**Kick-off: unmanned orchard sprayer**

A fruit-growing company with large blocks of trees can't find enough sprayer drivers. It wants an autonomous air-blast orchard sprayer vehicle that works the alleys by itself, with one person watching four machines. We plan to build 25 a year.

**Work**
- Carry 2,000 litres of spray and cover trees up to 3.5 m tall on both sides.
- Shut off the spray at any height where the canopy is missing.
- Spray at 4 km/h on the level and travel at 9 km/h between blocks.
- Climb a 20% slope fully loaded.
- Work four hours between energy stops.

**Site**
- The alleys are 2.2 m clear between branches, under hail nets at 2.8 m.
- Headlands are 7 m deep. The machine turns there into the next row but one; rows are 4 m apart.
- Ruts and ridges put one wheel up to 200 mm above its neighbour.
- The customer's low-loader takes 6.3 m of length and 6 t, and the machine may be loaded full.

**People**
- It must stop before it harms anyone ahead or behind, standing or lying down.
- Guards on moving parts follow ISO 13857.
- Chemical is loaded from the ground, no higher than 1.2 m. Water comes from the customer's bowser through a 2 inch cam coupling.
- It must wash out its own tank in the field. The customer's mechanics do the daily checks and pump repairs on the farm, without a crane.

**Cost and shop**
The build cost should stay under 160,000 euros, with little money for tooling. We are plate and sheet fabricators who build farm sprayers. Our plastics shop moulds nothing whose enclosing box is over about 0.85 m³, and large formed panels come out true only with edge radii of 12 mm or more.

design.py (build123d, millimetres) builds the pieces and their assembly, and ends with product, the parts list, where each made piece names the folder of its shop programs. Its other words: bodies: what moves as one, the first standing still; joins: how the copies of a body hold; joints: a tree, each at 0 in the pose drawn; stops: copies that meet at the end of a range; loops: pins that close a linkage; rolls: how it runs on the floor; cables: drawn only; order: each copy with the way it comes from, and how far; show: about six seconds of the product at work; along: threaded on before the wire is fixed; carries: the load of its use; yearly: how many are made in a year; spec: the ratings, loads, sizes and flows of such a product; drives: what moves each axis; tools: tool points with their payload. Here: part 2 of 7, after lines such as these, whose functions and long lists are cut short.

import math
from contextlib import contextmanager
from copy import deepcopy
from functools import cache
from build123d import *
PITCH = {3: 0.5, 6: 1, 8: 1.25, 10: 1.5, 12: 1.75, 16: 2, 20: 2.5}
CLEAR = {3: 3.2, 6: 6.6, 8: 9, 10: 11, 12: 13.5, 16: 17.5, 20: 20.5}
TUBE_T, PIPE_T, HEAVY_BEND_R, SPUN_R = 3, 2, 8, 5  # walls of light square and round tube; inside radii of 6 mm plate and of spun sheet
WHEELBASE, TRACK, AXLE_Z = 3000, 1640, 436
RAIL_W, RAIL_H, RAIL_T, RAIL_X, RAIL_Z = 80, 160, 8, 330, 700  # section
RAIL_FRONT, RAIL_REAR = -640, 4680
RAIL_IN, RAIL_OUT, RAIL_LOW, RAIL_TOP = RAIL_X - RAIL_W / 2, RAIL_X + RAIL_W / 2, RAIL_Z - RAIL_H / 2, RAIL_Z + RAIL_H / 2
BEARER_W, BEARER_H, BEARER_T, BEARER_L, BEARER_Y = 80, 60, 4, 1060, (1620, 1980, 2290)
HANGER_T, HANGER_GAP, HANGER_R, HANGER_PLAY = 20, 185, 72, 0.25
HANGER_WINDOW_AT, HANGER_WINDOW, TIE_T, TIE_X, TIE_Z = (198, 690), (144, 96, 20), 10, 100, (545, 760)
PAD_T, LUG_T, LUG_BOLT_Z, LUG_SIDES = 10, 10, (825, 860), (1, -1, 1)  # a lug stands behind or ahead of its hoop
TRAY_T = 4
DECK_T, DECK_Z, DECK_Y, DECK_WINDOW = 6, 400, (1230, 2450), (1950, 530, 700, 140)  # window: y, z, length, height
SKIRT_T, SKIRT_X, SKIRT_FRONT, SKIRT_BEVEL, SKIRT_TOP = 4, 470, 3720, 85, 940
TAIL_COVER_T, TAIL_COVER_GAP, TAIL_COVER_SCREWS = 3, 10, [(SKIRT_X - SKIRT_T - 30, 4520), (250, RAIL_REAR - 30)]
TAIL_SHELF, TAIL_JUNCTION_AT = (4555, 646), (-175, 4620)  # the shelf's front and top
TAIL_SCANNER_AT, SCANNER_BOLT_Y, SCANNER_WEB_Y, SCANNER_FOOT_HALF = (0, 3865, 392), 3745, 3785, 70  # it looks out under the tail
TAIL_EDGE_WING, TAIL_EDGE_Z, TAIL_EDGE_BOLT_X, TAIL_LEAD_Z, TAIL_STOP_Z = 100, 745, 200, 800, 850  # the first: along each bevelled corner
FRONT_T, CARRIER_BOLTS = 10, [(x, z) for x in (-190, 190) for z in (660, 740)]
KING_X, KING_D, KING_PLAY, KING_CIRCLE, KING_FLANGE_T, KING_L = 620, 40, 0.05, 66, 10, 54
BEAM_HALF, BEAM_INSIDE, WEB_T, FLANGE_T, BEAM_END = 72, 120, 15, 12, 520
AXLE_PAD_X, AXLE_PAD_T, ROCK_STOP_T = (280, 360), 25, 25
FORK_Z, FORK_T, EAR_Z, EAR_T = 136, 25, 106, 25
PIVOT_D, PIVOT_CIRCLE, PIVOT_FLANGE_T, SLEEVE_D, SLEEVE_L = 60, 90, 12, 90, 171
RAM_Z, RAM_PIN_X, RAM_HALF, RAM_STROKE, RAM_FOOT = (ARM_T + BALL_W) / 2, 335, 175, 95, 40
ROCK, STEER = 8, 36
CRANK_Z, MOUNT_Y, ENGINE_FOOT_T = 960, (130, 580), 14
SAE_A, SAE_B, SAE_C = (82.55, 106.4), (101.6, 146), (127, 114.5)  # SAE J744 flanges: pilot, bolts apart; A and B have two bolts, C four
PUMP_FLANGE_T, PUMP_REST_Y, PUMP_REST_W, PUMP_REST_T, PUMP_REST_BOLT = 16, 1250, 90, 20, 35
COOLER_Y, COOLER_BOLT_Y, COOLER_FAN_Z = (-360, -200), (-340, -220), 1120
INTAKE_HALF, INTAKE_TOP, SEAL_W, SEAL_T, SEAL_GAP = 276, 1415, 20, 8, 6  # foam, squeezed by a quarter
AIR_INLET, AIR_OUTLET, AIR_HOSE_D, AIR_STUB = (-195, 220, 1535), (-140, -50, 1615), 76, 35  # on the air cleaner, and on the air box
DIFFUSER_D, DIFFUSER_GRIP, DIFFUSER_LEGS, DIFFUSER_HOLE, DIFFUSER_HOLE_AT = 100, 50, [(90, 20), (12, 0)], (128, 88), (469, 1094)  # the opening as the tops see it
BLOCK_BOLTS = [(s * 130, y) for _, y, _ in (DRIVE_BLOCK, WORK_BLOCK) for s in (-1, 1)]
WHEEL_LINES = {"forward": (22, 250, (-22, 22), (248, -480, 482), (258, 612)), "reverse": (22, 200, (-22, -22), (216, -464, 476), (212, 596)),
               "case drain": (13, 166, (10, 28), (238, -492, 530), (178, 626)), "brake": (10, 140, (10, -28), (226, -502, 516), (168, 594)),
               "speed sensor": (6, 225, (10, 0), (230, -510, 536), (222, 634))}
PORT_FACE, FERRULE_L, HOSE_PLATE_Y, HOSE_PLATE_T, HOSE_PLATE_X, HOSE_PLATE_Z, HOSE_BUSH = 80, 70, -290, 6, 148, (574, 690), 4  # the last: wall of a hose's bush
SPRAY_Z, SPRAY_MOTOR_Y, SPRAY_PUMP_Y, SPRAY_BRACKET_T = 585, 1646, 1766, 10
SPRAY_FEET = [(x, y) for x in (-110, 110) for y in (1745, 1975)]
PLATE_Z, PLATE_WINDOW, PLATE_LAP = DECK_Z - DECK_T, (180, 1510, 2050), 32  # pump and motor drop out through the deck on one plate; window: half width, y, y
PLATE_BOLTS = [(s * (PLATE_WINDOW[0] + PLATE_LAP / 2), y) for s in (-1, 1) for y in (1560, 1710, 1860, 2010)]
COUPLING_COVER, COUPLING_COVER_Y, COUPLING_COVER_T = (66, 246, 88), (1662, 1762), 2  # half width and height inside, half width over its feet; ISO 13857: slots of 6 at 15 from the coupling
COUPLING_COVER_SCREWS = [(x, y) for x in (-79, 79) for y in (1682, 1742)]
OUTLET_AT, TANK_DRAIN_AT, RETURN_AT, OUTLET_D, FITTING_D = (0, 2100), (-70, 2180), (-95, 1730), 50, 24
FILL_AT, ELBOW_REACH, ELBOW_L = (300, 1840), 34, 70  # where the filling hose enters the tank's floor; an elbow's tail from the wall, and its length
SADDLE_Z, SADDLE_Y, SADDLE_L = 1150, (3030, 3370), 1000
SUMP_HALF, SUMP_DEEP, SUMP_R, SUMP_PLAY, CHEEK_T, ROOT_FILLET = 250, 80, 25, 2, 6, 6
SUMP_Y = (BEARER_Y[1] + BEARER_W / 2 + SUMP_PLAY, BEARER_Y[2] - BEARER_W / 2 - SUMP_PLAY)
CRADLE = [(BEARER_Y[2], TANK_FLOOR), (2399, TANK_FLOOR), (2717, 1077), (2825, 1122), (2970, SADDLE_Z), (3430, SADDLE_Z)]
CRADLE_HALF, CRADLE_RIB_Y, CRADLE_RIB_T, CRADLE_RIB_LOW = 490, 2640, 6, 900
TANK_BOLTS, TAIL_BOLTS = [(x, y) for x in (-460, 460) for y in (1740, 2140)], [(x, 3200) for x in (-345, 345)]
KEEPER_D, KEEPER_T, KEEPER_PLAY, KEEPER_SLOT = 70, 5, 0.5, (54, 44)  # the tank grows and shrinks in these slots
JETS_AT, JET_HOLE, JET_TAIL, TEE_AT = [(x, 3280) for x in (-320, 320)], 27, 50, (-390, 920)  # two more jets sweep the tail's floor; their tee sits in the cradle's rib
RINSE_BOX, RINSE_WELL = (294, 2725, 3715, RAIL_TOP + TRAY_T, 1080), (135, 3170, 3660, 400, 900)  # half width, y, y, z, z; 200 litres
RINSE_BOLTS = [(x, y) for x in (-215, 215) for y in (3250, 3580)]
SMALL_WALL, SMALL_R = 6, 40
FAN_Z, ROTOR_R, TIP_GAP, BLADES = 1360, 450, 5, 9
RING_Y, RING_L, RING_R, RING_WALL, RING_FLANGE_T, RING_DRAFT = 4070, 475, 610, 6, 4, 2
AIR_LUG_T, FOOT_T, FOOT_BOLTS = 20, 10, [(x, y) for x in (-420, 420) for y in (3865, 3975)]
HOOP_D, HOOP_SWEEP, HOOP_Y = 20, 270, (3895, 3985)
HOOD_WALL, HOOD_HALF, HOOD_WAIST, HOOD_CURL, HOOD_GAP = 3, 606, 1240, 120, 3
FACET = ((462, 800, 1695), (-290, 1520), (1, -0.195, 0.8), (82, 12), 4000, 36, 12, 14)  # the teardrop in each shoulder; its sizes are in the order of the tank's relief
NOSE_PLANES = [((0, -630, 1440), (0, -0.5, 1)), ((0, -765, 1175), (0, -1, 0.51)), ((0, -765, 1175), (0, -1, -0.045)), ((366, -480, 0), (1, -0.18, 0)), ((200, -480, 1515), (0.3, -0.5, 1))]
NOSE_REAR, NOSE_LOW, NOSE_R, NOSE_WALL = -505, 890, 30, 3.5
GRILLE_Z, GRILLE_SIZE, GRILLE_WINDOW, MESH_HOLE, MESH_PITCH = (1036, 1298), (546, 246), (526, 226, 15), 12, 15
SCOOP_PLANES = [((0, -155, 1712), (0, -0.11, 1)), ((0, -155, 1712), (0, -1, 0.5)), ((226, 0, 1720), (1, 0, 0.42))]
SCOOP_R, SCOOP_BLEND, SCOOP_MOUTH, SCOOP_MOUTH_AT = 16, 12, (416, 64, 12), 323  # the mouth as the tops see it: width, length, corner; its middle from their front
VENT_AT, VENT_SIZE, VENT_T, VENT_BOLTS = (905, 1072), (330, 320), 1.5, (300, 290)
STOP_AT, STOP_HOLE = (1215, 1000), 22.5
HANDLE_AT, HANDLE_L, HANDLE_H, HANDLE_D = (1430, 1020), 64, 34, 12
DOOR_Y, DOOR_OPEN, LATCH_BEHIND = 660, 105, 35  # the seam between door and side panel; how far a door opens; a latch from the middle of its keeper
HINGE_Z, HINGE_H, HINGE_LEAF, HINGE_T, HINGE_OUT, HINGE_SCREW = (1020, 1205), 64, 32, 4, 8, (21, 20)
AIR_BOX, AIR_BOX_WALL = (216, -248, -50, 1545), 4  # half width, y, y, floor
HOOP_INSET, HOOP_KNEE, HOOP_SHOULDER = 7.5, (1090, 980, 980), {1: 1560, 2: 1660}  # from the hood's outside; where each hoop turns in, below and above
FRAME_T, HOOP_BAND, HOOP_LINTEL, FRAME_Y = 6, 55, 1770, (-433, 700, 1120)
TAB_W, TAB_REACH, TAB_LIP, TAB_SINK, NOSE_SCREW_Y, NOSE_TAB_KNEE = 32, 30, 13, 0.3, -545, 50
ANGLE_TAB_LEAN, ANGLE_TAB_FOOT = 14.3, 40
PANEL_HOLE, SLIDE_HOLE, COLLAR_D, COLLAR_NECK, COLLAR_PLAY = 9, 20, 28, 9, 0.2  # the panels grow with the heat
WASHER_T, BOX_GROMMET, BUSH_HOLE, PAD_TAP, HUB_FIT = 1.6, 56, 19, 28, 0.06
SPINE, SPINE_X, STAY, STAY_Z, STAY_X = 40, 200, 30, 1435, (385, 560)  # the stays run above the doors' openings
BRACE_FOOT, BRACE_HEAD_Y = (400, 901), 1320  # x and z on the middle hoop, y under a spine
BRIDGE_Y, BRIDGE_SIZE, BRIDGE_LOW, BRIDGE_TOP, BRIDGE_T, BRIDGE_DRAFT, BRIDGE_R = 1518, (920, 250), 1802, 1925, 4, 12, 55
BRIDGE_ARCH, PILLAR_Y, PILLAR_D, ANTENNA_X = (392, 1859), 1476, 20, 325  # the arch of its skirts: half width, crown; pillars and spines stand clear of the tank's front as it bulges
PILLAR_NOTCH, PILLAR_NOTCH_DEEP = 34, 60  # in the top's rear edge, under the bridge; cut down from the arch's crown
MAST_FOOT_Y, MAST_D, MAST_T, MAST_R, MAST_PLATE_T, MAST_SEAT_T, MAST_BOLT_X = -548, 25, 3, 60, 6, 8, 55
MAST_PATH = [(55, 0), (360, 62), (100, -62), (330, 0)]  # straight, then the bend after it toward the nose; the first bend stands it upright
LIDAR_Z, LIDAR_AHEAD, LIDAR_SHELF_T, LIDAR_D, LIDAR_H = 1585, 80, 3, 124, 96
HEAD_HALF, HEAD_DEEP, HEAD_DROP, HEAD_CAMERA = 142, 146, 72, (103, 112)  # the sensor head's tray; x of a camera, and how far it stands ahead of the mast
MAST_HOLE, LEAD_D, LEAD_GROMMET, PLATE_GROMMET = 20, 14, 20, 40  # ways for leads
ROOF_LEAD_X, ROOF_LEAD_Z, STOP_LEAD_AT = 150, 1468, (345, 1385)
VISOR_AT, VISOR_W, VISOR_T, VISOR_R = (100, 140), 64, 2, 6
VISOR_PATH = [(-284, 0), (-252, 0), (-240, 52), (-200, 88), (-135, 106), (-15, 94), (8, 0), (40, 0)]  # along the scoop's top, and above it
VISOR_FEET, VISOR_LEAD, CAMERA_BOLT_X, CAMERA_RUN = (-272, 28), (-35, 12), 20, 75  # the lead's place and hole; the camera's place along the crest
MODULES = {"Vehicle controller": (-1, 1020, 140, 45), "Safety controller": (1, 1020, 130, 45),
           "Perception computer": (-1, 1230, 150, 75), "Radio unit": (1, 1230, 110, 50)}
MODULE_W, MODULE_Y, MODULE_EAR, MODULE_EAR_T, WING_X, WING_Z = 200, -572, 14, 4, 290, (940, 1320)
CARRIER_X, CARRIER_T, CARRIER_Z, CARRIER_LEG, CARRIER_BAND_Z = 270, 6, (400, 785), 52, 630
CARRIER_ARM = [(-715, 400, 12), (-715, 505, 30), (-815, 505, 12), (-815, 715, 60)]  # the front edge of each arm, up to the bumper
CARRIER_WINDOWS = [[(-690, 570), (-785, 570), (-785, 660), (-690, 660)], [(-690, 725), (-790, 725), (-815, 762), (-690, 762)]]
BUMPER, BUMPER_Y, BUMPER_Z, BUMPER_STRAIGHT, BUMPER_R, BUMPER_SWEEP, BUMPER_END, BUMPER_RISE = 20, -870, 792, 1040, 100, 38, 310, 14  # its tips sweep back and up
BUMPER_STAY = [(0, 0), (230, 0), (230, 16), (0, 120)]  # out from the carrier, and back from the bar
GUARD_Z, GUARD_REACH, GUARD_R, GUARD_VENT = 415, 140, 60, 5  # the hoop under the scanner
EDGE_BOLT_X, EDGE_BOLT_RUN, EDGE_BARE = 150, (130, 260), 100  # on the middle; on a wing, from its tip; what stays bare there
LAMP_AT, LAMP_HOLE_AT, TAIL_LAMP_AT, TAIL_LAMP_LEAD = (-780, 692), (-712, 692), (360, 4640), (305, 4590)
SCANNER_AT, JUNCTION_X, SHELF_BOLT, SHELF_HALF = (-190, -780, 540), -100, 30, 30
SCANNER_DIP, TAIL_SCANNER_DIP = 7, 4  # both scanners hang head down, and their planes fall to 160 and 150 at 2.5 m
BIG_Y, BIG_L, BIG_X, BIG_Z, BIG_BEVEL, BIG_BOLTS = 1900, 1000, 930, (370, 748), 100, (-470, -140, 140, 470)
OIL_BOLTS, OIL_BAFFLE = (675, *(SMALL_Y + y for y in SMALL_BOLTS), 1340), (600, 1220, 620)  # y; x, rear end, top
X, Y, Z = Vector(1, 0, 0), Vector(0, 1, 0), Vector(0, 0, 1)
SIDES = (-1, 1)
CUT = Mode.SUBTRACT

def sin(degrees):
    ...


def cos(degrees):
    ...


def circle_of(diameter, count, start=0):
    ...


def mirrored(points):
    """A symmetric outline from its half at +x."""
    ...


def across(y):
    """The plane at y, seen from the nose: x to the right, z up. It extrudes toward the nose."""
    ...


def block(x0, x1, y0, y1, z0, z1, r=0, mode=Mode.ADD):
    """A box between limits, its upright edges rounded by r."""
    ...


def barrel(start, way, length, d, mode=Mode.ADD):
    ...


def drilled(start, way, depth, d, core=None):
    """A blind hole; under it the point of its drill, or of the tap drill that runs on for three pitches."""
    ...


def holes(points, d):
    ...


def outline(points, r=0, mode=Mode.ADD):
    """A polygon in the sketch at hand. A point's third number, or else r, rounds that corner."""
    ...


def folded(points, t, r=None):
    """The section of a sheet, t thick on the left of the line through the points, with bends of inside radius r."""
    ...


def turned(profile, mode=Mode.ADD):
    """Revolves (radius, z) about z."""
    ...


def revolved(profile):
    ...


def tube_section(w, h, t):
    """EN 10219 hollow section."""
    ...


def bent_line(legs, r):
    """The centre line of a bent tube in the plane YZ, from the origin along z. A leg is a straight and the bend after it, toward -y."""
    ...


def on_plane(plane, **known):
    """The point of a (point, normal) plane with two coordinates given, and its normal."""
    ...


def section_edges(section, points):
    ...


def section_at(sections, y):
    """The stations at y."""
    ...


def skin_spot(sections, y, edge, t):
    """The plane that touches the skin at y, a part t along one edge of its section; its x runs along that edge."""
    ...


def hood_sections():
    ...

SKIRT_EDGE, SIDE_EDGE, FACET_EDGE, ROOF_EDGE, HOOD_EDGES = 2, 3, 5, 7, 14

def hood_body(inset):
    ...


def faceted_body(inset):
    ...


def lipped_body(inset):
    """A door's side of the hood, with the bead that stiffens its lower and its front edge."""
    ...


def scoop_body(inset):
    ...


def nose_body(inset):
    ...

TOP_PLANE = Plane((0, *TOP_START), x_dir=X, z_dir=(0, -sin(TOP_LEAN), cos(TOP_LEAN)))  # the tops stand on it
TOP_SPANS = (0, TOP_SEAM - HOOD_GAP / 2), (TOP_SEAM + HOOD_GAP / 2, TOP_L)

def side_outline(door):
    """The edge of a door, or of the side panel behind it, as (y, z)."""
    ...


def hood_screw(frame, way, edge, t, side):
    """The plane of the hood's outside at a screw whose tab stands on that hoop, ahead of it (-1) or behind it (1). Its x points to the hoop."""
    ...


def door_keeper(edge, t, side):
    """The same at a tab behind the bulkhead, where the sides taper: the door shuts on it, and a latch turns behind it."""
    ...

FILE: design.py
def door_latch(edge, t, side):
    """The door's outside at a latch. Its x points to the keeper."""
    keeper = door_keeper(edge, t, side).origin
    spot = skin_spot(hood_sections(), keeper.Y + LATCH_BEHIND * cos(ANGLE_TAB_LEAN), edge if side > 0 else HOOD_EDGES - edge, t if side > 0 else 1 - t)
    sink = 0.05 * (edge == SIDE_EDGE)  # the skin falls away from the flat flange
    return Plane(spot.offset(-sink).origin, x_dir=spot.z_dir.cross(keeper - spot.origin).cross(spot.z_dir), z_dir=spot.z_dir)


SIDE_ROWS, DOOR_ROWS, ROOF_ROW = ((SKIRT_EDGE, 0.62), (SIDE_EDGE, 0.5)), ((SKIRT_EDGE, 0.82), (SIDE_EDGE, 0.55)), (ROOF_EDGE, 0.2)
SIDE_SCREWS = {s: [hood_screw(1, 1, *SIDE_ROWS[1], s), *(hood_screw(2, 1, *row, s) for row in SIDE_ROWS)] for s in SIDES}
KEEPERS = {s: [door_keeper(*row, s) for row in DOOR_ROWS] for s in SIDES}
LATCHES = {s: [door_latch(*row, s) for row in DOOR_ROWS] for s in SIDES}
HINGE_SCREWS = {way: [(DOOR_Y + way * HINGE_SCREW[0], z + s * HINGE_SCREW[1]) for z in HINGE_Z for s in SIDES] for way in SIDES}  # in the door, and in the side panel
DOOR_TAPER = skin_spot(hood_sections(), DOOR_Y - HINGE_SCREW[0], SKIRT_EDGE, 0.5).z_dir.get_angle(X)  # under the hinges
FRONT_TOP_SCREWS = [hood_screw(frame, way, *ROOF_ROW, s) for frame, way in ((0, 1), (1, -1)) for s in SIDES]
REAR_TOP_SCREWS = [hood_screw(frame, 1, *ROOF_ROW, s) for frame in (1, 2) for s in SIDES]
# A panel is screwed tight to the middle hoop only; at the other hoops it slides under collars.
FIXED_SCREWS = [spot for spot in (*SIDE_SCREWS[-1], *SIDE_SCREWS[1], *FRONT_TOP_SCREWS, *REAR_TOP_SCREWS) if abs(spot.origin.Y - FRAME_Y[1]) < 2 * TAB_REACH]
VENT_SCREWS = [(VENT_AT[0] + a * VENT_BOLTS[0] / 2, VENT_AT[1] + b * VENT_BOLTS[1] / 2) for a in SIDES for b in SIDES]
HANDLE_SCREWS = [(HANDLE_AT[0] + s * HANDLE_L / 2, HANDLE_AT[1]) for s in SIDES]


def nose_screw(side, z):
    normal = Vector(NOSE_PLANES[3][1]).normalized()
    at = on_plane(NOSE_PLANES[3], y=NOSE_SCREW_Y, z=z)[0]
    return Plane((side * at.X, at.Y, z), x_dir=(-side * normal.Y, normal.X, 0), z_dir=(side * normal.X, normal.Y, 0))


NOSE_SCREWS = [nose_screw(s, z) for s in SIDES for z in (960, 1320)]
MAST_SEAT = Plane(on_plane(NOSE_PLANES[0], x=0, y=MAST_FOOT_Y)[0], x_dir=X, z_dir=NOSE_PLANES[0][1])
MAST_LEAN = MAST_SEAT.z_dir.get_angle(Z)
MAST_LEGS = [(MAST_PATH[0][0], -MAST_LEAN), *MAST_PATH[1:]]
MAST_LINE = MAST_SEAT.offset(MAST_PLATE_T).from_local_coords(bent_line(MAST_LEGS, MAST_R))
MAST_Y = (MAST_LINE @ 0.2).Y
LIDAR_HOLE = MAST_SEAT.shift_origin(MAST_SEAT.from_local_coords((0, -61)))
VISOR_SEAT = Plane(on_plane(SCOOP_PLANES[0], x=VISOR_AT[0], y=VISOR_AT[1])[0], x_dir=X, z_dir=SCOOP_PLANES[0][1])
VISOR_SCREWS = [(s * CAMERA_BOLT_X, y) for y in VISOR_FEET for s in SIDES]
VISOR_HOLES = [*((at, CLEAR[6]) for at in VISOR_SCREWS), ((0, VISOR_LEAD[0]), VISOR_LEAD[1])]
VENT_WINDOW = (VENT_SIZE[0] - 60, VENT_SIZE[1] - 60, 20)
GRILLE_SEATS = [Plane(on_plane(face, x=0, z=z)[0], x_dir=X, z_dir=face[1]) for face, z in zip(NOSE_PLANES[2:0:-1], GRILLE_Z)]


def is_fixed(spot):
    return any(spot is other for other in (*FIXED_SCREWS, *NOSE_SCREWS))


def screw_hole(spot):
    return PANEL_HOLE if is_fixed(spot) else SLIDE_HOLE


def pierce(spots, d):
    for spot in spots:
        barrel(spot.offset(4).origin, -spot.z_dir, HOOD_WALL + 8, d, CUT)


@cache
def left_panel(door):
    body = lipped_body if door else hood_body
    with BuildPart() as panel:
        add(body(0))
        with BuildSketch(Plane.YZ):
            add(side_outline(door))
            holes(HINGE_SCREWS[-1 if door else 1], CLEAR[6])
            if not door:
                with Locations(VENT_AT):
                    RectangleRounded(*VENT_WINDOW, mode=CUT)
                holes([*VENT_SCREWS, *HANDLE_SCREWS], CLEAR[6])
                holes([STOP_AT], STOP_HOLE)
        extrude(amount=700, dir=X, mode=Mode.INTERSECT)
        add(body(HOOD_WALL), mode=CUT)
        for spot in LATCHES[1] if door else SIDE_SCREWS[1]:
            pierce([spot], STOP_HOLE if door else screw_hole(spot))
    return panel.part


def hood_side(side, door=False):
    with BuildPart() as panel:
        add(left_panel(door))
        if side < 0:
            mirror(about=Plane.YZ, mode=Mode.REPLACE)
    return panel.part


def make_hood_left():
    return hood_side(1)


def make_hood_right():
    return hood_side(-1)


def make_door_left():
    """Opens on the debris screen, the coolant bottle, and the oil and fuel filters."""
    return hood_side(1, door=True)


def make_door_right():
    """Opens on the air cleaner and the alternator."""
    return hood_side(-1, door=True)


def scoop_mouth():
    with BuildSketch() as mouth:
        with Locations((0, SCOOP_MOUTH_AT)):
            RectangleRounded(*SCOOP_MOUTH)
    return mouth.face()


def on_top(spots):
    """Planes of the machine as the tops see them: these are drawn on their own rim."""
    return [Plane(TOP_PLANE.location.inverse() * spot.location) for spot in spots]


def visor_spot(at):
    return VISOR_SEAT.shift_origin(VISOR_SEAT.from_local_coords(at))


@cache
def scooped_body(inset):
    parts = faceted_body(inset), scoop_body(inset)
    with BuildPart() as body:
        add(parts)
        fillet(new_edges(*parts, combined=body.part), SCOOP_BLEND + inset)
    return body.part


def hood_top(body, span, *openings):
    add(TOP_PLANE.to_local_coords(body(0)))
    add(TOP_PLANE.to_local_coords(body(HOOD_WALL)), mode=CUT)
    with BuildSketch() as plan:
        outline(mirrored([(700, run) for run in span]))
        for opening in openings:
            add(opening, mode=CUT)
    extrude(plan.sketch, amount=700, mode=Mode.INTERSECT)


def diffuser_opening():  # the exhaust leaves through the left teardrop
    with BuildSketch() as opening:
        with Locations(DIFFUSER_HOLE_AT):
            SlotOverall(*DIFFUSER_HOLE, rotation=90)
    return opening.face()


def make_hood_front_top():
    with BuildPart() as panel:
        hood_top(scooped_body, TOP_SPANS[0], scoop_mouth(), diffuser_opening())
        for spot in FRONT_TOP_SCREWS:
            pierce(on_top([spot]), screw_hole(spot))
        for at, d in VISOR_HOLES:
            pierce(on_top([visor_spot(at)]), d)
    return panel.part


PILLAR_NOTCHES = on_top([Plane((s * SPINE_X, PILLAR_Y, BRIDGE_ARCH[1])) for s in SIDES])


def make_hood_rear_top():
    with BuildPart() as panel:
        hood_top(faceted_body, TOP_SPANS[1])
        for spot in REAR_TOP_SCREWS:
            pierce(on_top([spot]), screw_hole(spot))
        for spot in PILLAR_NOTCHES:
            barrel(spot.origin, -spot.z_dir, PILLAR_NOTCH_DEEP, PILLAR_NOTCH, CUT)
    return panel.part


AIR_WAY = (Vector(AIR_INLET) - AIR_OUTLET).normalized()


def make_air_box():
    """Bonded behind the scoop's mouth, so that the engine breathes outside air. Rain leaves by the hole in its floor."""
    (half, y0, y1, floor), wall, outlet = AIR_BOX, AIR_BOX_WALL, Vector(AIR_OUTLET)
    with BuildPart() as box:
        block(-half, half, y0, y1, floor, floor + 200, 2 * wall)
        add(scooped_body(HOOD_WALL), mode=Mode.INTERSECT)
        barrel(outlet - AIR_WAY * 20, AIR_WAY, AIR_STUB + 20, AIR_HOSE_D)
        block(wall - half, half - wall, y0 + wall, y1 - wall, floor + wall, floor + 200, wall, CUT)
        barrel(outlet - AIR_WAY * 25, AIR_WAY, AIR_STUB + 25, AIR_HOSE_D - 6, CUT)
        barrel((0, y0 + 20, floor), Z, wall, 6, CUT)
    return box.part


def nose_windows():
    """The openings for the grilles, as seen from ahead."""
    width, height, r = GRILLE_WINDOW
    with BuildSketch(across(NOSE_REAR)) as windows:
        for seat in GRILLE_SEATS:
            with Locations((0, seat.origin.Z)):
                RectangleRounded(width, round(height * seat.y_dir.Z), r)
    return windows.sketch


def make_nose():
    with BuildPart() as nose:
        add(nose_body(0))
        add(nose_body(NOSE_WALL), mode=CUT)
        block(-500, 500, -900, NOSE_REAR, NOSE_LOW, 1700, mode=Mode.INTERSECT)
        extrude(nose_windows(), amount=400, mode=CUT)
        pierce(NOSE_SCREWS, PANEL_HOLE)
        pierce([MAST_SEAT, LIDAR_HOLE], MAST_HOLE)
        pierce([MAST_SEAT.shift_origin(MAST_SEAT.origin + X * s * MAST_BOLT_X) for s in SIDES], CLEAR[8])
    return nose.part


def make_vent():
    with BuildPart() as vent:
        with BuildSketch():
            RectangleRounded(*VENT_SIZE, 8)
            with GridLocations(*VENT_BOLTS, 2, 2):
                Circle(CLEAR[6] / 2, mode=CUT)
            with GridLocations(13, 86, 20, 3):
                SlotOverall(78, 5, rotation=90, mode=CUT)
        extrude(amount=VENT_T)
    return vent.part


def make_grille():
    """A mesh for the cooling air, bonded into a window of the nose from behind."""
    with BuildPart() as grille:
        with BuildSketch():
            RectangleRounded(*GRILLE_SIZE, 24)
            with GridLocations(MESH_PITCH, MESH_PITCH, *(size // MESH_PITCH for size in GRILLE_WINDOW[:2])):
                Rectangle(MESH_HOLE, MESH_HOLE, mode=CUT)
        extrude(amount=VENT_T)
    return grille.part


COLLAR_L = HOOD_WALL + TAB_SINK + COLLAR_PLAY
HOOD_COLLAR = [(3.2, 0), (COLLAR_NECK / 2, 0), (COLLAR_NECK / 2, COLLAR_L), (COLLAR_D / 2, COLLAR_L), (COLLAR_D / 2, COLLAR_L + WASHER_T), (3.2, COLLAR_L + WASHER_T)]


def make_hood_collar():  # its neck stands on the tab, and the panel slides under its flange
    return revolved(HOOD_COLLAR)


def hoop_outline(frame):
    """A hoop's sketch before it is opened: the hood's section a little smaller, on two legs that reach the lugs on the rails."""
    section = section_at(hood_sections(), FRAME_Y[frame])
    half, clear, knee = section[2 * SKIRT_EDGE][0].X, HOOP_INSET, HOOP_KNEE[frame]
    add(Plane.XZ.to_local_coords(Face(Wire(section_edges(section, [p - n * clear - Y * p.Y for p, n, _ in section])))))
    outline(mirrored([(700, 0), (700, knee), (half - clear, knee), (RAIL_X + 32, RAIL_TOP + 60), (RAIL_X + 32, RAIL_TOP + 14)]), mode=CUT)
    holes([(s * RAIL_X, z) for s in SIDES for z in LUG_BOLT_Z], CLEAR[8])
    return section


def hoop(frame):
    with BuildPart() as plate:
        with BuildSketch(Plane.XZ):
            section = hoop_outline(frame)
            waist, crease = section[2 * SIDE_EDGE][0], section[2 * FACET_EDGE][0]
            inner = [(RAIL_X - 32, 700, 0), (RAIL_X - 32, 885, 20), (waist.X - HOOP_BAND - 7, 1010, 60), (waist.X - HOOP_BAND - 7, HOOD_WAIST + 100, 200),
                     (crease.X - HOOP_BAND - 7, HOOP_SHOULDER[frame], 100), (SPINE_X + 130, HOOP_LINTEL - 45, 60), (SPINE_X + 50, HOOP_LINTEL, 40)]
            outline([*inner, *[(-x, z, r) for x, z, r in reversed(inner)]], mode=CUT)
            low, high = [on_plane(FACET[:3:2], y=FRAME_Y[frame], z=z)[0] for z in (HOOD_WAIST, BRIDGE_TOP)]
            for s in SIDES if FRAME_Y[frame] < FACET[0][1] else ():  # under the teardrops
                outline([(s * low.X, low.Z), (s * low.X, high.Z), (s * high.X, high.Z)], mode=CUT)
        extrude(amount=FRAME_T / 2, both=True)
    return plate.part


def make_middle_hoop():
    return hoop(1)


def make_rear_hoop():
    return hoop(2)


def module_screws(name):
    return [(MODULE_Y + s * (MODULE_W / 2 + MODULE_EAR), MODULES[name][1]) for s in SIDES]


BULKHEAD_FACE, MODULE_X = FRAME_Y[0] - FRAME_T / 2, WING_X - FRAME_T / 2
BULKHEAD_LEADS = mirrored([(ROOF_LEAD_X, ROOF_LEAD_Z), STOP_LEAD_AT])


def make_bulkhead():  # open over the cooler's whole core; it keeps the engine's warm air out of the nose
    with BuildPart() as plate:
        with BuildSketch(Plane.XZ):
            hoop_outline(0)
            outline(mirrored([(INTAKE_HALF, RAIL_Z), (INTAKE_HALF, INTAKE_TOP, 20)]), mode=CUT)
            holes(BULKHEAD_LEADS, PLATE_GROMMET)
        extrude(amount=FRAME_T / 2, both=True)
    return plate.part


def make_wing():  # stands on the bulkhead beside the intake, and carries two modules
    front, (low, top) = MODULE_Y - MODULE_W / 2 - 2 * MODULE_EAR, WING_Z
    with BuildPart() as plate:
        with BuildSketch(Plane.YZ):
            outline([(BULKHEAD_FACE, low), (BULKHEAD_FACE, top), (front + 40, top, 15), (front, top - 70, 15), (front, low, 15)])
            holes([p for name, (s, *_) in MODULES.items() if s > 0 for p in module_screws(name)], 6)
        extrude(amount=FRAME_T / 2, both=True)
    return plate.part


def make_hood_tab():
    with BuildPart() as plate:
        with BuildSketch():
            outline([(TAB_REACH, -TAB_W / 2), (TAB_REACH, TAB_W / 2), (-TAB_LIP, TAB_W / 2, 8), (-TAB_LIP, -TAB_W / 2, 8)])
            holes([(0, 0)], 6)
        extrude(amount=-FRAME_T)
    return plate.part


def make_hinge_tab():  # stands on the middle hoop, under a hinge
    reach = FRAME_Y[1] - FRAME_T / 2 - DOOR_Y - HINGE_SCREW[0]
    with BuildPart() as plate:
        with BuildSketch():
            outline([(reach, -HINGE_H / 2), (reach, HINGE_H / 2), (-TAB_LIP, HINGE_H / 2, 8), (-TAB_LIP, -HINGE_H / 2, 8)])
            holes([(0, s * HINGE_SCREW[1]) for s in SIDES], 6)
        extrude(amount=-FRAME_T)
    return plate.part


def make_angle_tab():  # a door's stop and its latch's keeper; its foot lies on the back of the bulkhead
    foot = (TAB_REACH + ANGLE_TAB_FOOT * sin(ANGLE_TAB_LEAN), -ANGLE_TAB_FOOT * cos(ANGLE_TAB_LEAN))
    with BuildPart() as plate:
        with BuildSketch(Plane.XZ):
            folded([foot, (TAB_REACH, 0), (-TAB_LIP, 0)], FRAME_T, HEAVY_BEND_R)
        extrude(amount=TAB_W / 2, both=True)
    return plate.part


def make_nose_tab():  # cranked, to stand square on the bulkhead
    seat = NOSE_SCREWS[-1].offset(-NOSE_WALL - TAB_SINK)
    knee = seat.from_local_coords((NOSE_TAB_KNEE, 0))
    foot = seat.to_local_coords(Vector(knee.X, FRAME_Y[0] - FRAME_T / 2, knee.Z))
    with BuildPart() as plate:
        with BuildSketch(Plane.XZ):
            folded([(foot.X, foot.Z), (NOSE_TAB_KNEE, 0), (-TAB_LIP, 0)], FRAME_T, HEAVY_BEND_R)
        extrude(amount=TAB_W / 2, both=True)
        barrel((0, 0, 0), -Z, FRAME_T, 6, CUT)
    return plate.part


SPINE_Y = (FRAME_Y[1] - 15, PILLAR_Y + 14)
STAY_RUN = Vector(STAY_X[1] - STAY_X[0], FRAME_Y[1] - FRAME_Y[0] - FRAME_T, 0)
STAY_MITRE = STAY_RUN.get_angle(Y)
PILLAR_L = BRIDGE_TOP - BRIDGE_T - HOOP_LINTEL
PILLAR = [(0, 0), (PILLAR_D / 2 - 2, 0), (PILLAR_D / 2, 2), (PILLAR_D / 2, PILLAR_L - 0.5), (PILLAR_D / 2 - 0.5, PILLAR_L), (0, PILLAR_L)]
PILLAR_TAP, BRIDGE_LEAD_Y, BRIDGE_LEAD_Z = 20, 1500, 1874  # the leads rise between hood and tank
BRIDGE_EYE = Plane((0, BRIDGE_Y + BRIDGE_SIZE[1] / 2 - (BRIDGE_LEAD_Z - BRIDGE_LOW) * sin(BRIDGE_DRAFT) / cos(BRIDGE_DRAFT), BRIDGE_LEAD_Z), z_dir=(0, cos(BRIDGE_DRAFT), sin(BRIDGE_DRAFT)))


def make_spine():
    with BuildPart() as spine:
        with BuildSketch(across(SPINE_Y[1])):
            tube_section(SPINE, SPINE, TUBE_T)
        extrude(amount=SPINE_Y[1] - SPINE_Y[0])
    return spine.part


def make_stay():
    with BuildPart() as stay:
        with BuildSketch(Plane.XZ):
            tube_section(STAY, STAY, TUBE_T)
        extrude(amount=STAY_RUN.length / 2 + STAY, both=True)
        for s in SIDES:
            split(bisect_by=Plane((0, s * STAY_RUN.length / 2, 0), z_dir=Vector(-sin(STAY_MITRE), cos(STAY_MITRE), 0) * -s))
        for s in SIDES:
            barrel((0, s * (STAY_RUN.length / 2 - 60), 0), -Z, STAY, 5, CUT)  # vents
    return stay.part


def brace_line(side):
    """A brace's own plane, at its foot, and its length."""
    foot = Vector(side * BRACE_FOOT[0], FRAME_Y[1] + FRAME_T / 2, BRACE_FOOT[1])
    run = Vector(side * SPINE_X, BRACE_HEAD_Y, HOOP_LINTEL - SPINE) - foot
    return Plane(foot, x_dir=run.cross(Z), z_dir=run), run.length


def brace_cuts(side):
    """The normals of hoop and spine, as the brace sees them."""
    own = brace_line(side)[0]
    return [own.to_local_coords(own.origin + way) for way in (Y, Z)]


def brace(side):
    """Makes a triangle with the middle hoop and a spine, which holds the antennas fore and aft."""
    length, (hoop_face, spine_face) = brace_line(side)[1], brace_cuts(side)
    with BuildPart() as tube:
        with BuildSketch(Plane.XY.offset(-2 * STAY)):
            tube_section(STAY, STAY, TUBE_T)
        extrude(amount=length + 4 * STAY)
        split(bisect_by=Plane((0, 0, 0), z_dir=hoop_face))
        split(bisect_by=Plane((0, 0, length), z_dir=-spine_face))
        for z in (60, length - 60):
            barrel((0, 0, z), -Y, STAY, 5, CUT)  # vents
    return tube.part

def make_brace_left():
    return brace(1)


def make_brace_right():
    return brace(-1)


def make_bridge_pillar():
    with BuildPart() as pillar:
        turned(PILLAR)
        drilled((0, 0, PILLAR_L), -Z, PILLAR_TAP, 10, 10 - PITCH[10])
    return pillar.part


def bridge_body(inset):
    below = 40
    spread = 2 * (below * sin(BRIDGE_DRAFT) - inset) / cos(BRIDGE_DRAFT)
    with BuildPart() as body:
        with BuildSketch(Plane.XY.offset(BRIDGE_LOW - below)):
            with Locations((0, BRIDGE_Y)):
                SlotOverall(*(size + spread for size in BRIDGE_SIZE))
        extrude(amount=BRIDGE_TOP - BRIDGE_LOW + below - inset, taper=BRIDGE_DRAFT)
        fillet(body.edges().group_by(Axis.Z)[-1], BRIDGE_R - inset)
    return body.part


def bridge_arch():
    half, crown = BRIDGE_ARCH
    with BuildSketch(across(BRIDGE_Y)) as arch:
        with BuildLine():
            roof = ThreePointArc((-half, BRIDGE_LOW - 1), (0, crown), (half, BRIDGE_LOW - 1))
            ends = [JernArc(roof @ k, (roof % k) * s, 12, -s * (180 - (roof % k).get_angle(X))) for k, s in enumerate(SIDES)]
            Line(ends[0] @ 1, ends[1] @ 1)
        make_face()
    return arch.sketch.face()


def make_bridge():
    """A low, round-ended cover whose skirts follow the roof, clear of the tank as it grows."""
    with BuildPart() as bridge:
        add(bridge_body(0))
        add(bridge_body(BRIDGE_T), mode=CUT)
        split(bisect_by=Plane.XY.offset(BRIDGE_LOW))
        extrude(bridge_arch(), amount=BRIDGE_SIZE[1], both=True, mode=CUT)
        for points, d in (([(s * SPINE_X, PILLAR_Y) for s in SIDES], CLEAR[10]), ([(x, BRIDGE_Y) for x in (-ANTENNA_X, 0, ANTENNA_X)], CLEAR[16])):
            for x, y in points:
                barrel((x, y, BRIDGE_TOP), -Z, BRIDGE_T, d, CUT)
        pierce([BRIDGE_EYE], LEAD_D)
    return bridge.part


def make_mast_seat():  # reaches from the bulkhead under the nose
    top = MAST_SEAT.offset(-NOSE_WALL - TAB_SINK)
    front, knee = [tuple(top.from_local_coords((0, y)))[1:] for y in (-40, 48)]
    with BuildPart() as seat:
        with BuildSketch(Plane.YZ):
            folded([(FRAME_Y[0] - FRAME_T / 2, knee[1]), knee, front], MAST_SEAT_T, 1.5 * MAST_SEAT_T)
        extrude(amount=80, both=True)
        for x, d in ((-MAST_BOLT_X, 8), (0, BUSH_HOLE), (MAST_BOLT_X, 8)):
            barrel(top.origin + X * x, -top.z_dir, MAST_SEAT_T, d, CUT)
    return seat.part


def make_mast_foot():
    with BuildPart() as foot:
        with BuildSketch():
            RectangleRounded(150, 84, 20)
            holes([(0, 0)], BUSH_HOLE)
            holes([(s * MAST_BOLT_X, 0) for s in SIDES], CLEAR[8])
        extrude(amount=MAST_PLATE_T)
    return foot.part


def make_mast():
    with BuildPart() as mast:
        with BuildSketch():
            Circle(MAST_D / 2)
            Circle(MAST_D / 2 - MAST_T, mode=CUT)
        sweep(path=bent_line(MAST_LEGS, MAST_R))
    return mast.part


HEAD_LEADS = [(0, -LIDAR_AHEAD), *mirrored([(HEAD_CAMERA[0], -HEAD_CAMERA[1])])]


def make_lidar_shelf():
    """A tray, folded down at its front and ends, for the lidar between a pair of cameras. Its origin lies on the mast's axis."""
    t, relief = LIDAR_SHELF_T, 2 * LIDAR_SHELF_T + 1
    with BuildPart() as shelf:
        with BuildSketch(Plane.YZ):
            folded([(0, 0), (-HEAD_DEEP, 0), (-HEAD_DEEP, -HEAD_DROP)], t)
        extrude(amount=HEAD_HALF - relief, both=True)
        with BuildSketch(Plane.XZ):
            folded(mirrored([(HEAD_HALF, -HEAD_DROP), (HEAD_HALF, 0)]), t)
        extrude(amount=HEAD_DEEP - relief)
        screws = mirrored([(SHELF_BOLT, -LIDAR_AHEAD), *((HEAD_CAMERA[0] + s * CAMERA_BOLT_X, -HEAD_CAMERA[1]) for s in SIDES)])
        for points, d in (([(0, 0)], MAST_D + 0.1), (screws, CLEAR[6]), (HEAD_LEADS, LEAD_D)):
            for x, y in points:
                barrel((x, y, 0), -Z, t, d, CUT)
    return shelf.part


VISOR_CREST = (Vector(0, *VISOR_PATH[5]) - Vector(0, *VISOR_PATH[4])).normalized()
CAMERA_SEAT = Plane(Vector(0, *VISOR_PATH[4]) + VISOR_CREST * CAMERA_RUN, x_dir=-X, z_dir=X.cross(VISOR_CREST)).offset(VISOR_T)
VISOR_EYE = Plane(Vector(0, *VISOR_PATH[5]) * 0.6 + Vector(0, *VISOR_PATH[6]) * 0.4, z_dir=X.cross(Vector(0, *VISOR_PATH[6]) - Vector(0, *VISOR_PATH[5])))


def make_visor():
    """A bright arch on the scoop, with the camera on its crest."""
    with BuildPart() as visor:
        with BuildSketch(Plane.YZ):
            folded(VISOR_PATH, VISOR_T, VISOR_R)
        extrude(amount=VISOR_W / 2, both=True)
        for x, y in VISOR_SCREWS:
            barrel((x, y, 0), Z, VISOR_T, CLEAR[6], CUT)
        for s in SIDES:
            barrel(CAMERA_SEAT.origin + X * s * CAMERA_BOLT_X, -CAMERA_SEAT.z_dir, VISOR_T, CLEAR[6], CUT)
        barrel(VISOR_EYE.origin, VISOR_EYE.z_dir, VISOR_T, LEAD_GROMMET, CUT)
    return visor.part


# ---------------------------------------------------------------- frame

def make_rail():
    """Its outer wall lies at +x. Turned over about y it is the right rail, so top and bottom are drilled alike."""
    with BuildPart() as rail:
        with BuildSketch(across(RAIL_REAR)):
            tube_section(RAIL_W, RAIL_H, RAIL_T)
        extrude(amount=RAIL_REAR - RAIL_FRONT)
        for y in [*(BIG_Y + y for y in BIG_BOLTS), *OIL_BOLTS]:
            barrel((RAIL_W / 2, y, 0), -X, RAIL_T, 8, CUT)
        for s in SIDES:
            for y, d in [*((y, 12) for y in (*MOUNT_Y, PUMP_REST_Y, WHEELBASE)), *((y, 8) for y in (*COOLER_BOLT_Y, SCANNER_BOLT_Y))]:  # tapped as one with the mount pads; for cooler and rear scanner
                barrel((0, y, s * RAIL_H / 2), Z * -s, RAIL_T, d, CUT)
    return rail.part


JUNCTION_BOLTS = [(JUNCTION_X + s * SHELF_BOLT, RAIL_Z) for s in SIDES]


def make_front_plate():
    with BuildPart() as plate:
        with BuildSketch(Plane.XZ):
            RectangleRounded(2 * RAIL_OUT + 20, RAIL_H + 20, 20)
            holes([(x, z - RAIL_Z) for x, z in CARRIER_BOLTS], 10)
            holes([(0, 0)], 60)  # for the leads
            holes([(x, 0) for x, _ in JUNCTION_BOLTS], CLEAR[6])
        extrude(amount=FRONT_T)
    return plate.part


def make_hanger():  # a cross member that carries an axle's pivot; each pair is welded in on a mandrel through both bores
    top = RAIL_TOP - AXLE_Z
    with BuildPart() as hanger:
        with BuildSketch(Plane.XZ):
            outline(mirrored([(RAIL_IN, top - 10), (RAIL_IN, 154, 12), (110, 104, 40), (HANGER_R * cos(20), -HANGER_R * sin(20))]))
            Circle(HANGER_R)
            holes([(0, 0)], PIVOT_D + HANGER_PLAY)
            holes(circle_of(PIVOT_CIRCLE, 3, 90), 10)
            with Locations(*[(x, z - AXLE_Z) for x, z in mirrored([HANGER_WINDOW_AT])]):
                RectangleRounded(*HANGER_WINDOW, mode=CUT)  # for the hoses
        extrude(amount=HANGER_T / 2, both=True)
    return hanger.part


def make_hanger_tie():  # two of them box an axle's hangers against braking and knocks
    with BuildPart() as tie:
        with BuildSketch(Plane.YZ):
            outline(mirrored([(HANGER_GAP / 2, z) for z in TIE_Z]))
        extrude(amount=TIE_T / 2, both=True)
    return tie.part


def make_hose_plate():  # holds the frame's end of one wheel's hose loops, each in a rubber bush
    (low, top), inner = HOSE_PLATE_Z, HOSE_PLATE_X
    with BuildPart() as plate:
        with BuildSketch(Plane.XZ):
            outline([(inner, low, 15), (RAIL_IN, low, 15), (RAIL_IN, top), (RAIL_IN - 30, top, 15), (inner, top - 35, 15)])
            for d, *_, at in WHEEL_LINES.values():
                holes([at], d + 2 * HOSE_BUSH)
        extrude(amount=HOSE_PLATE_T / 2, both=True)
    return plate.part


def make_mount_pad():
    with BuildPart() as pad:
        with BuildSketch():
            RectangleRounded(RAIL_W, 100, 8)
            holes([(0, 0)], 12)
        extrude(amount=PAD_T)
    return pad.part


def make_rock_stop():  # hangs under a rail; the front axle's pad lands flat on it
    under = lambda x: (x, AXLE_Z + (BEAM_HALF + AXLE_PAD_T + x * sin(ROCK)) / cos(ROCK))
    with BuildPart() as stop:
        with BuildSketch(Plane.XZ):
            outline([(*under(RAIL_IN), 3), (*under(RAIL_OUT), 3), (RAIL_OUT, RAIL_LOW), (RAIL_IN, RAIL_LOW)])
        extrude(amount=ROCK_STOP_T / 2, both=True)
    return stop.part


def make_hoop_lug():
    with BuildPart() as lug:
        with BuildSketch(Plane.XZ):
            outline(mirrored([(24, 0), (24, LUG_BOLT_Z[1] - RAIL_TOP + 20, 10)]))
            holes([(0, z - RAIL_TOP) for z in LUG_BOLT_Z], 8)
        extrude(amount=LUG_T / 2, both=True)
    return lug.part


def cross_tube(length):
    with BuildSketch(Plane.YZ) as section:
        with Locations((0, BEARER_H / 2)):
            tube_section(BEARER_W, BEARER_H, BEARER_T)
    extrude(section.sketch, amount=length / 2, both=True)


def make_bearer():
    with BuildPart() as bearer:
        cross_tube(BEARER_L)
    return bearer.part


def make_saddle_beam():
    with BuildPart() as beam:
        cross_tube(SADDLE_L)
    return beam.part


POST_L = SADDLE_Z - BEARER_H - RAIL_TOP - 2 * TRAY_T


def make_post():
    with BuildPart() as post:
        with BuildSketch():
            tube_section(BEARER_H, BEARER_W, BEARER_T)
        extrude(amount=POST_L)
        barrel((0, BEARER_W / 2, 40), -Y, BEARER_T, 6, CUT)  # vent
    return post.part


def keeper_slots(points):
    with Locations(*points):
        SlotOverall(*KEEPER_SLOT, rotation=90, mode=CUT)


def make_tank_tray():
    with BuildPart() as tray:
        with BuildSketch():
            outline(mirrored([(BEARER_L / 2 + 10, BEARER_Y[0] - 60), (BEARER_L / 2 + 10, BEARER_Y[-1])]), 30)
            outline(mirrored([(SUMP_HALF + ROOT_FILLET, SUMP_Y[0] - ROOT_FILLET), (SUMP_HALF + ROOT_FILLET, SUMP_Y[1] + ROOT_FILLET)]), SUMP_R + ROOT_FILLET, CUT)
            keeper_slots(TANK_BOLTS)
            holes([RETURN_AT], FITTING_D + 50)
            with Locations((FILL_AT[0] + ELBOW_L / 4, FILL_AT[1])):
                SlotOverall(OUTLET_D + 50 + ELBOW_L / 2, OUTLET_D + 50, mode=CUT)
        extrude(amount=TRAY_T)
    return tray.part


def make_sump_cheek():
    with BuildPart() as cheek:
        with BuildSketch(Plane.YZ):
            outline([(y, z) for y, zs in ((SUMP_Y[0] - SUMP_PLAY, (0, BEARER_H)), (SUMP_Y[1] + SUMP_PLAY, (BEARER_H, 0))) for z in zs])
        extrude(amount=CHEEK_T / 2, both=True)
    return cheek.part


def make_cradle():  # carries the tank's belly from the last bearer over both saddle beams
    with BuildPart() as cradle:
        with BuildSketch(Plane.YZ):
            folded(CRADLE[::-1], TRAY_T)
        extrude(amount=CRADLE_HALF, both=True)
        with BuildSketch(Plane.XY.offset(SADDLE_Z)):
            with Locations(*TAIL_BOLTS):
                SlotOverall(*KEEPER_SLOT, rotation=90)
            with Locations(*JETS_AT):
                Circle(JET_HOLE / 2 + 22)
        extrude(amount=-TRAY_T, mode=CUT)
    return cradle.part


def make_cradle_rib():  # stands on the rails under the middle of the cradle's slope
    (y0, z0), (y1, z1) = CRADLE[1:3]
    slope = (z1 - z0) / (y1 - y0)
    top = z0 + slope * (CRADLE_RIB_Y - y0) - TRAY_T * math.hypot(1, slope)
    with BuildPart() as rib:
        with BuildSketch(Plane.XZ):
            outline(mirrored([(RAIL_IN - 60, CRADLE_RIB_LOW, 40), (RAIL_IN + 10, RAIL_TOP), (RAIL_OUT - 10, RAIL_TOP), (CRADLE_HALF, top - 20, 10), (CRADLE_HALF, top)]))
            holes([TEE_AT], JET_HOLE)
        extrude(amount=-CRADLE_RIB_T)
    return rib.part


def make_rinse_tray():
    with BuildPart() as tray:
        with BuildSketch():
            half, front, rear = RINSE_WELL[0] + ROOT_FILLET, RINSE_WELL[1] - ROOT_FILLET, RINSE_BOX[2] - SMALL_R / 2
            outline(mirrored([(RAIL_OUT, RINSE_BOX[1] + SMALL_R / 2), (RAIL_OUT, rear), (half, rear), (half, front)]), 20)  # the well slides in from the rear
            holes(RINSE_BOLTS, CLEAR[8])
        extrude(amount=TRAY_T)
    return tray.part


def make_pump_deck():  # hangs between the rails
    low = DECK_Z - DECK_T
    with BuildPart() as deck:
        with BuildSketch(across(DECK_Y[1])):
            folded([(-RAIL_IN, RAIL_Z), (-RAIL_IN, low), (RAIL_IN, low), (RAIL_IN, RAIL_Z)], DECK_T, HEAVY_BEND_R)
        extrude(amount=DECK_Y[1] - DECK_Y[0])
        with BuildSketch(Plane.YZ):
            with Locations(DECK_WINDOW[:2]):
                RectangleRounded(*DECK_WINDOW[2:], 40)
        extrude(amount=RAIL_IN, both=True, mode=CUT)
        half, y0, y1 = PLATE_WINDOW
        block(-half, half, y0, y1, low, DECK_Z, 20, CUT)
        for points, d in ((BLOCK_BOLTS, CLEAR[10]), (PLATE_BOLTS, 8)):
            for x, y in points:
                barrel((x, y, low), Z, DECK_T, d, CUT)
    return deck.part


def make_pump_plate():  # bolted under the deck's window; pump and motor are lined up on it at the bench
    half, y0, y1 = PLATE_WINDOW
    with BuildPart() as plate:
        with BuildSketch():
            outline(mirrored([(half + PLATE_LAP, y0 - PLATE_LAP), (half + PLATE_LAP, y1 + PLATE_LAP)]), 20)
            holes(PLATE_BOLTS, CLEAR[8])
            holes(SPRAY_FEET, CLEAR[12])
            holes(COUPLING_COVER_SCREWS, 6)
        extrude(amount=-DECK_T)
    return plate.part


def make_motor_bracket():  # SAE A two-bolt face
    with BuildPart() as bracket:
        with BuildSketch(Plane.XZ):
            outline(mirrored([(95, PLATE_Z - SPRAY_Z), (75, 70, 30)]))
            holes([(0, 0)], SAE_A[0] + 0.45)
            holes([(s * SAE_A[1] / 2, 0) for s in SIDES], 10)
        extrude(amount=-SPRAY_BRACKET_T)
    return bracket.part


def make_coupling_cover():  # stands on the pump plate, between motor bracket and pump
    (half, high, foot), (y0, y1) = COUPLING_COVER, COUPLING_COVER_Y
    with BuildPart() as cover:
        with BuildSketch(across(y1)):
            folded([(-foot, 0), (-half, 0), (-half, high), (half, high), (half, 0), (foot, 0)], COUPLING_COVER_T)
        extrude(amount=y1 - y0)
        for x, y in COUPLING_COVER_SCREWS:
            barrel((x, y, 0), Z, COUPLING_COVER_T, CLEAR[6], CUT)
    return cover.part


def make_air_unit_lug():
    (x, y0), (_, y1) = FOOT_BOLTS[2:]
    with BuildPart() as lug:
        with BuildSketch():
            outline([(RAIL_X - 15, (y0 - y1) / 2 - 35), (SKIRT_X, (y0 - y1) / 2 - 35), (SKIRT_X, (y1 - y0) / 2 + 35), (RAIL_X - 15, (y1 - y0) / 2 + 35)], 10)
            holes([(x, s * (y1 - y0) / 2) for s in SIDES], 16)
        extrude(amount=AIR_LUG_T)
    return lug.part


SKIRT_REAR = RAIL_REAR + SKIRT_T
TAIL_STOPS = {s: Plane((s * (SKIRT_X - SKIRT_BEVEL / 2), SKIRT_REAR - SKIRT_BEVEL / 2, TAIL_STOP_Z), x_dir=(1, -s, 0), z_dir=(s, 1, 0)) for s in SIDES}


def make_tail_skirt():
    """Rises behind the air outlet to a housing under the fan ring."""
    with BuildPart() as skirt:
        with BuildSketch(Plane.XY.offset(RAIL_LOW - 10)):
            folded(mirrored([(SKIRT_X, SKIRT_FRONT), (SKIRT_X, SKIRT_REAR - SKIRT_BEVEL), (SKIRT_X - SKIRT_BEVEL, SKIRT_REAR)]), SKIRT_T, 8)
        extrude(amount=SKIRT_TOP - RAIL_LOW + 10)
        with BuildSketch(Plane.YZ):
            outline([(SKIRT_FRONT, RAIL_TOP), (RING_Y + 4, RAIL_TOP, 8), (RING_Y + 4, SKIRT_TOP), (SKIRT_FRONT, SKIRT_TOP)])
        extrude(amount=SKIRT_X, both=True, mode=CUT)
        for s, seat in TAIL_STOPS.items():
            barrel(seat.origin, -seat.z_dir, SKIRT_T, STOP_HOLE, CUT)
            barrel((s * TAIL_EDGE_BOLT_X, RAIL_REAR, TAIL_EDGE_Z), Y, SKIRT_T, CLEAR[8], CUT)
        barrel((TAIL_JUNCTION_AT[0], RAIL_REAR, TAIL_LEAD_Z), Y, SKIRT_T, BUSH_HOLE, CUT)
    return skirt.part


def make_tail_cover():
    """Shuts the housing round the fan ring, and carries the tail lamps."""
    ring = [(math.sqrt(r ** 2 - (FAN_Z - SKIRT_TOP - TAIL_COVER_T) ** 2) + TAIL_COVER_GAP, RING_Y + run) for r, run in ((RING_R, 4), (RING_R - 4, RING_L - 130), (RING_R - 50, RING_L + 22))]
    with BuildPart() as cover:
        with BuildSketch():
            outline(mirrored([(*ring[2], 20), (*ring[1], 200), ring[0], (SKIRT_X, RING_Y + 4), (SKIRT_X, SKIRT_REAR - SKIRT_BEVEL, 12), (SKIRT_X - SKIRT_BEVEL, SKIRT_REAR, 12)]))
            for points, d in ((TAIL_COVER_SCREWS, PANEL_HOLE), ([TAIL_LAMP_AT], CLEAR[8]), ([TAIL_LAMP_LEAD], BUSH_HOLE)):
                holes(mirrored(points), d)
        extrude(amount=TAIL_COVER_T)
    return cover.part


def make_tail_shelf():  # carries the rear junction box
    with BuildPart() as shelf:
        with BuildSketch():
            outline(mirrored([(RAIL_IN, TAIL_SHELF[0]), (RAIL_IN, RAIL_REAR)]))
            holes([(TAIL_JUNCTION_AT[0] + s * SHELF_BOLT, TAIL_JUNCTION_AT[1]) for s in SIDES], CLEAR[6])
        extrude(amount=-CARRIER_T)
    return shelf.part


# Each seat looks down, and its y points back at the machine or away from it.
SCANNER_SEAT, TAIL_SCANNER_SEAT = [Plane(at, x_dir=X, z_dir=(0, sin(dip), -cos(dip))) for at, dip in ((SCANNER_AT, SCANNER_DIP), (TAIL_SCANNER_AT, -TAIL_SCANNER_DIP))]


def make_scanner_bracket():  # hangs under both rails behind the rinse tank, where a slope doesn't reach it
    on_seat = lambda y: (y, TAIL_SCANNER_AT[2] - (y - TAIL_SCANNER_AT[1]) * math.tan(math.radians(TAIL_SCANNER_DIP)))
    web, tip, low = SCANNER_WEB_Y, TAIL_SCANNER_AT[1] + 60, TAIL_SCANNER_AT[2] + 50
    with BuildPart() as bracket:
        with BuildSketch(Plane.YZ):
            folded([(SCANNER_BOLT_Y - 20, RAIL_LOW - CARRIER_T), (web, RAIL_LOW - CARRIER_T), on_seat(web), on_seat(tip)], CARRIER_T, HEAVY_BEND_R)
        extrude(amount=RAIL_OUT - 15, both=True)
        with BuildSketch(across(tip + 10)):
            outline(mirrored([(SCANNER_FOOT_HALF, low - 100), (SCANNER_FOOT_HALF, low, 20), (RAIL_OUT - 15, RAIL_LOW - 50), (RAIL_OUT - 15, RAIL_LOW)]))
        extrude(amount=300, mode=Mode.INTERSECT)
        for s in SIDES:
            barrel((s * RAIL_X, SCANNER_BOLT_Y, RAIL_LOW), -Z, CARRIER_T, CLEAR[8], CUT)
            barrel(TAIL_SCANNER_SEAT.origin + X * s * SHELF_BOLT, -TAIL_SCANNER_SEAT.z_dir, CARRIER_T, CLEAR[6], CUT)
    return bracket.part


BUMPER_SEAT = Plane((0, BUMPER_Y, BUMPER_Z), x_dir=X, z_dir=(0, -sin(BUMPER_RISE), cos(BUMPER_RISE)))
CARRIER_BACK = RAIL_FRONT - FRONT_T


def make_carrier():
    """An open bracket: a band on the front plate, two legs, and two pierced arms whose ends take the bumper."""
    (low, top), back, half = CARRIER_Z, CARRIER_BACK, BUMPER / 2
    seat = [tuple(BUMPER_SEAT.from_local_coords((0, y, z)))[1:] for y, z in ((-half + 4, -half - 16), (-half + 4, -half), (half, -half), (half, half), (half + 130, half))]
    with BuildPart() as carrier:
        with BuildSketch(Plane.XY.offset(low)):
            folded(mirrored([(CARRIER_X, BUMPER_Y - BUMPER), (CARRIER_X, back)]), CARRIER_T, HEAVY_BEND_R)
        extrude(amount=NOSE_LOW - low)
        with BuildSketch(Plane.YZ):
            outline([(back, low), *CARRIER_ARM, *seat[:-1], (*seat[-1], 8), (back - 45, top, 20), (back, top)])
            for window in CARRIER_WINDOWS:
                outline(window, 12, CUT)
            holes([LAMP_AT], CLEAR[8])
            holes([LAMP_HOLE_AT], BUSH_HOLE)  # for the lamp's lead
        extrude(amount=CARRIER_X, both=True, mode=Mode.INTERSECT)
        with BuildSketch(across(back)):
            outline(mirrored([(CARRIER_X - CARRIER_LEG, low), (CARRIER_X - CARRIER_LEG, CARRIER_BAND_Z, 40)]))
        extrude(amount=CARRIER_T, mode=CUT)
        for (x, z), d in [*((p, CLEAR[10]) for p in CARRIER_BOLTS), *((p, CLEAR[6]) for p in JUNCTION_BOLTS), ((0, RAIL_Z), PLATE_GROMMET)]:
            barrel((x, back, z), -Y, CARRIER_T, d, CUT)
    return carrier.part


def make_carrier_shelf():
    """A strap between the arms. The scanner hangs under it; its origin lies on the scanner's axis, and y points to the nose."""
    with BuildPart() as shelf:
        with BuildSketch():
            with Locations((-SCANNER_AT[0], 0)):
                Rectangle(2 * (CARRIER_X - CARRIER_T), 2 * SHELF_HALF)
            holes([(s * SHELF_BOLT, 0) for s in SIDES], CLEAR[6])
        extrude(amount=-CARRIER_T)
    return shelf.part


GUARD_X = CARRIER_X - CARRIER_LEG + HOOP_D
GUARD_LEGS = [(GUARD_REACH, 90), (2 * (GUARD_X - GUARD_R), 90), (GUARD_REACH, 0)]


def make_scanner_guard():
    with BuildPart() as guard:
        with BuildSketch():
            Circle(HOOP_D / 2)
            Circle(HOOP_D / 2 - PIPE_T, mode=CUT)
        sweep(path=bent_line(GUARD_LEGS, GUARD_R))
        barrel((0, 0, GUARD_R), X, HOOP_D, GUARD_VENT, CUT)
    return guard.part


def make_bumper_stay():
    with BuildPart() as stay:
        with BuildSketch():
            outline(BUMPER_STAY)
            outline([(20, 18), (175, 18), (20, 88)], 8, CUT)
        extrude(amount=CARRIER_T / 2, both=True)
    return stay.part


BUMPER_LEGS = [(BUMPER_END, BUMPER_SWEEP), (BUMPER_STRAIGHT, BUMPER_SWEEP), (BUMPER_END, 0)]
BUMPER_START = (-BUMPER_STRAIGHT / 2 - BUMPER_R * sin(BUMPER_SWEEP) - BUMPER_END * cos(BUMPER_SWEEP), BUMPER_R * (1 - cos(BUMPER_SWEEP)) + BUMPER_END * sin(BUMPER_SWEEP), 0)
BUMPER_PLANE = Plane(BUMPER_START, x_dir=Z, z_dir=(cos(BUMPER_SWEEP), -sin(BUMPER_SWEEP), 0))
WING_BOLTS = [(BUMPER_PLANE.offset(run).origin, -BUMPER_PLANE.y_dir) for run in EDGE_BOLT_RUN]
# where each bolt crosses the tube's centre line, and the way to the tube's back
EDGE_BOLTS = [(Vector(s * at.X, at.Y), Vector(s * back.X, back.Y)) for at, back in (*WING_BOLTS, (X * -EDGE_BOLT_X, Y)) for s in SIDES]


def make_bumper():
    with BuildPart() as bumper:
        with BuildSketch(BUMPER_PLANE):
            tube_section(BUMPER, BUMPER, PIPE_T)
        sweep(path=BUMPER_PLANE.from_local_coords(bent_line(BUMPER_LEGS, BUMPER_R)))
        for at, back in EDGE_BOLTS:
            barrel(at + back * BUMPER, -back, 2 * BUMPER, CLEAR[6], CUT)
    return bumper.part


# ---------------------------------------------------------------- axles

FORK_X, FORK_TIP = 440, 48
SHELF_X, SHELF_T, SHELF_TOP = (110, 200), 20, RAM_Z - RAM_FOOT
BEAM_OUT = BEAM_INSIDE / 2 + WEB_T


def make_axle_web():
    """It has the fork's full depth up to a round bay, in which the wheel motor swings."""
    with BuildPart() as web:
        with BuildSketch(Plane.XZ):
            end = [(385, BEAM_HALF, 60), (FORK_X + 9, FORK_Z), (575, FORK_Z), (575, FORK_Z - 14, 8), (BEAM_END, 84, 50)]
            outline(mirrored([*[(x, -z, *r) for x, z, *r in end], *end[::-1]]))
            holes([(0, 0)], SLEEVE_D + 0.1)
        extrude(amount=WEB_T / 2, both=True)
    return web.part


def make_axle_flange():
    with BuildPart() as flange:
        with BuildSketch():
            Rectangle(2 * BEAM_END, BEAM_INSIDE)
        extrude(amount=FLANGE_T / 2, both=True)
    return flange.part


def make_axle_pad():
    """Leads the thrust of a pillar or a rock stop into both webs."""
    with BuildPart() as pad:
        with BuildSketch():
            RectangleRounded(AXLE_PAD_X[1] - AXLE_PAD_X[0], 2 * BEAM_OUT - WEB_T, 6)
        extrude(amount=AXLE_PAD_T)
    return pad.part


def make_fork_plate():
    """Its origin lies on the kingpin."""
    with BuildPart() as fork:
        with BuildSketch():
            outline([(FORK_X - KING_X, -BEAM_OUT - 8, 10), (-55, -BEAM_OUT - 8, 30), (FORK_TIP * cos(65), -FORK_TIP * sin(65)),
                     (FORK_TIP * cos(65), FORK_TIP * sin(65)), (-55, BEAM_OUT + 8, 30), (FORK_X - KING_X, BEAM_OUT + 8, 10)])
            Circle(FORK_TIP)
            holes([(0, 0)], KING_D)
            holes(circle_of(KING_CIRCLE, 4, 45), 8)
        extrude(amount=FORK_T / 2, both=True)
    return fork.part
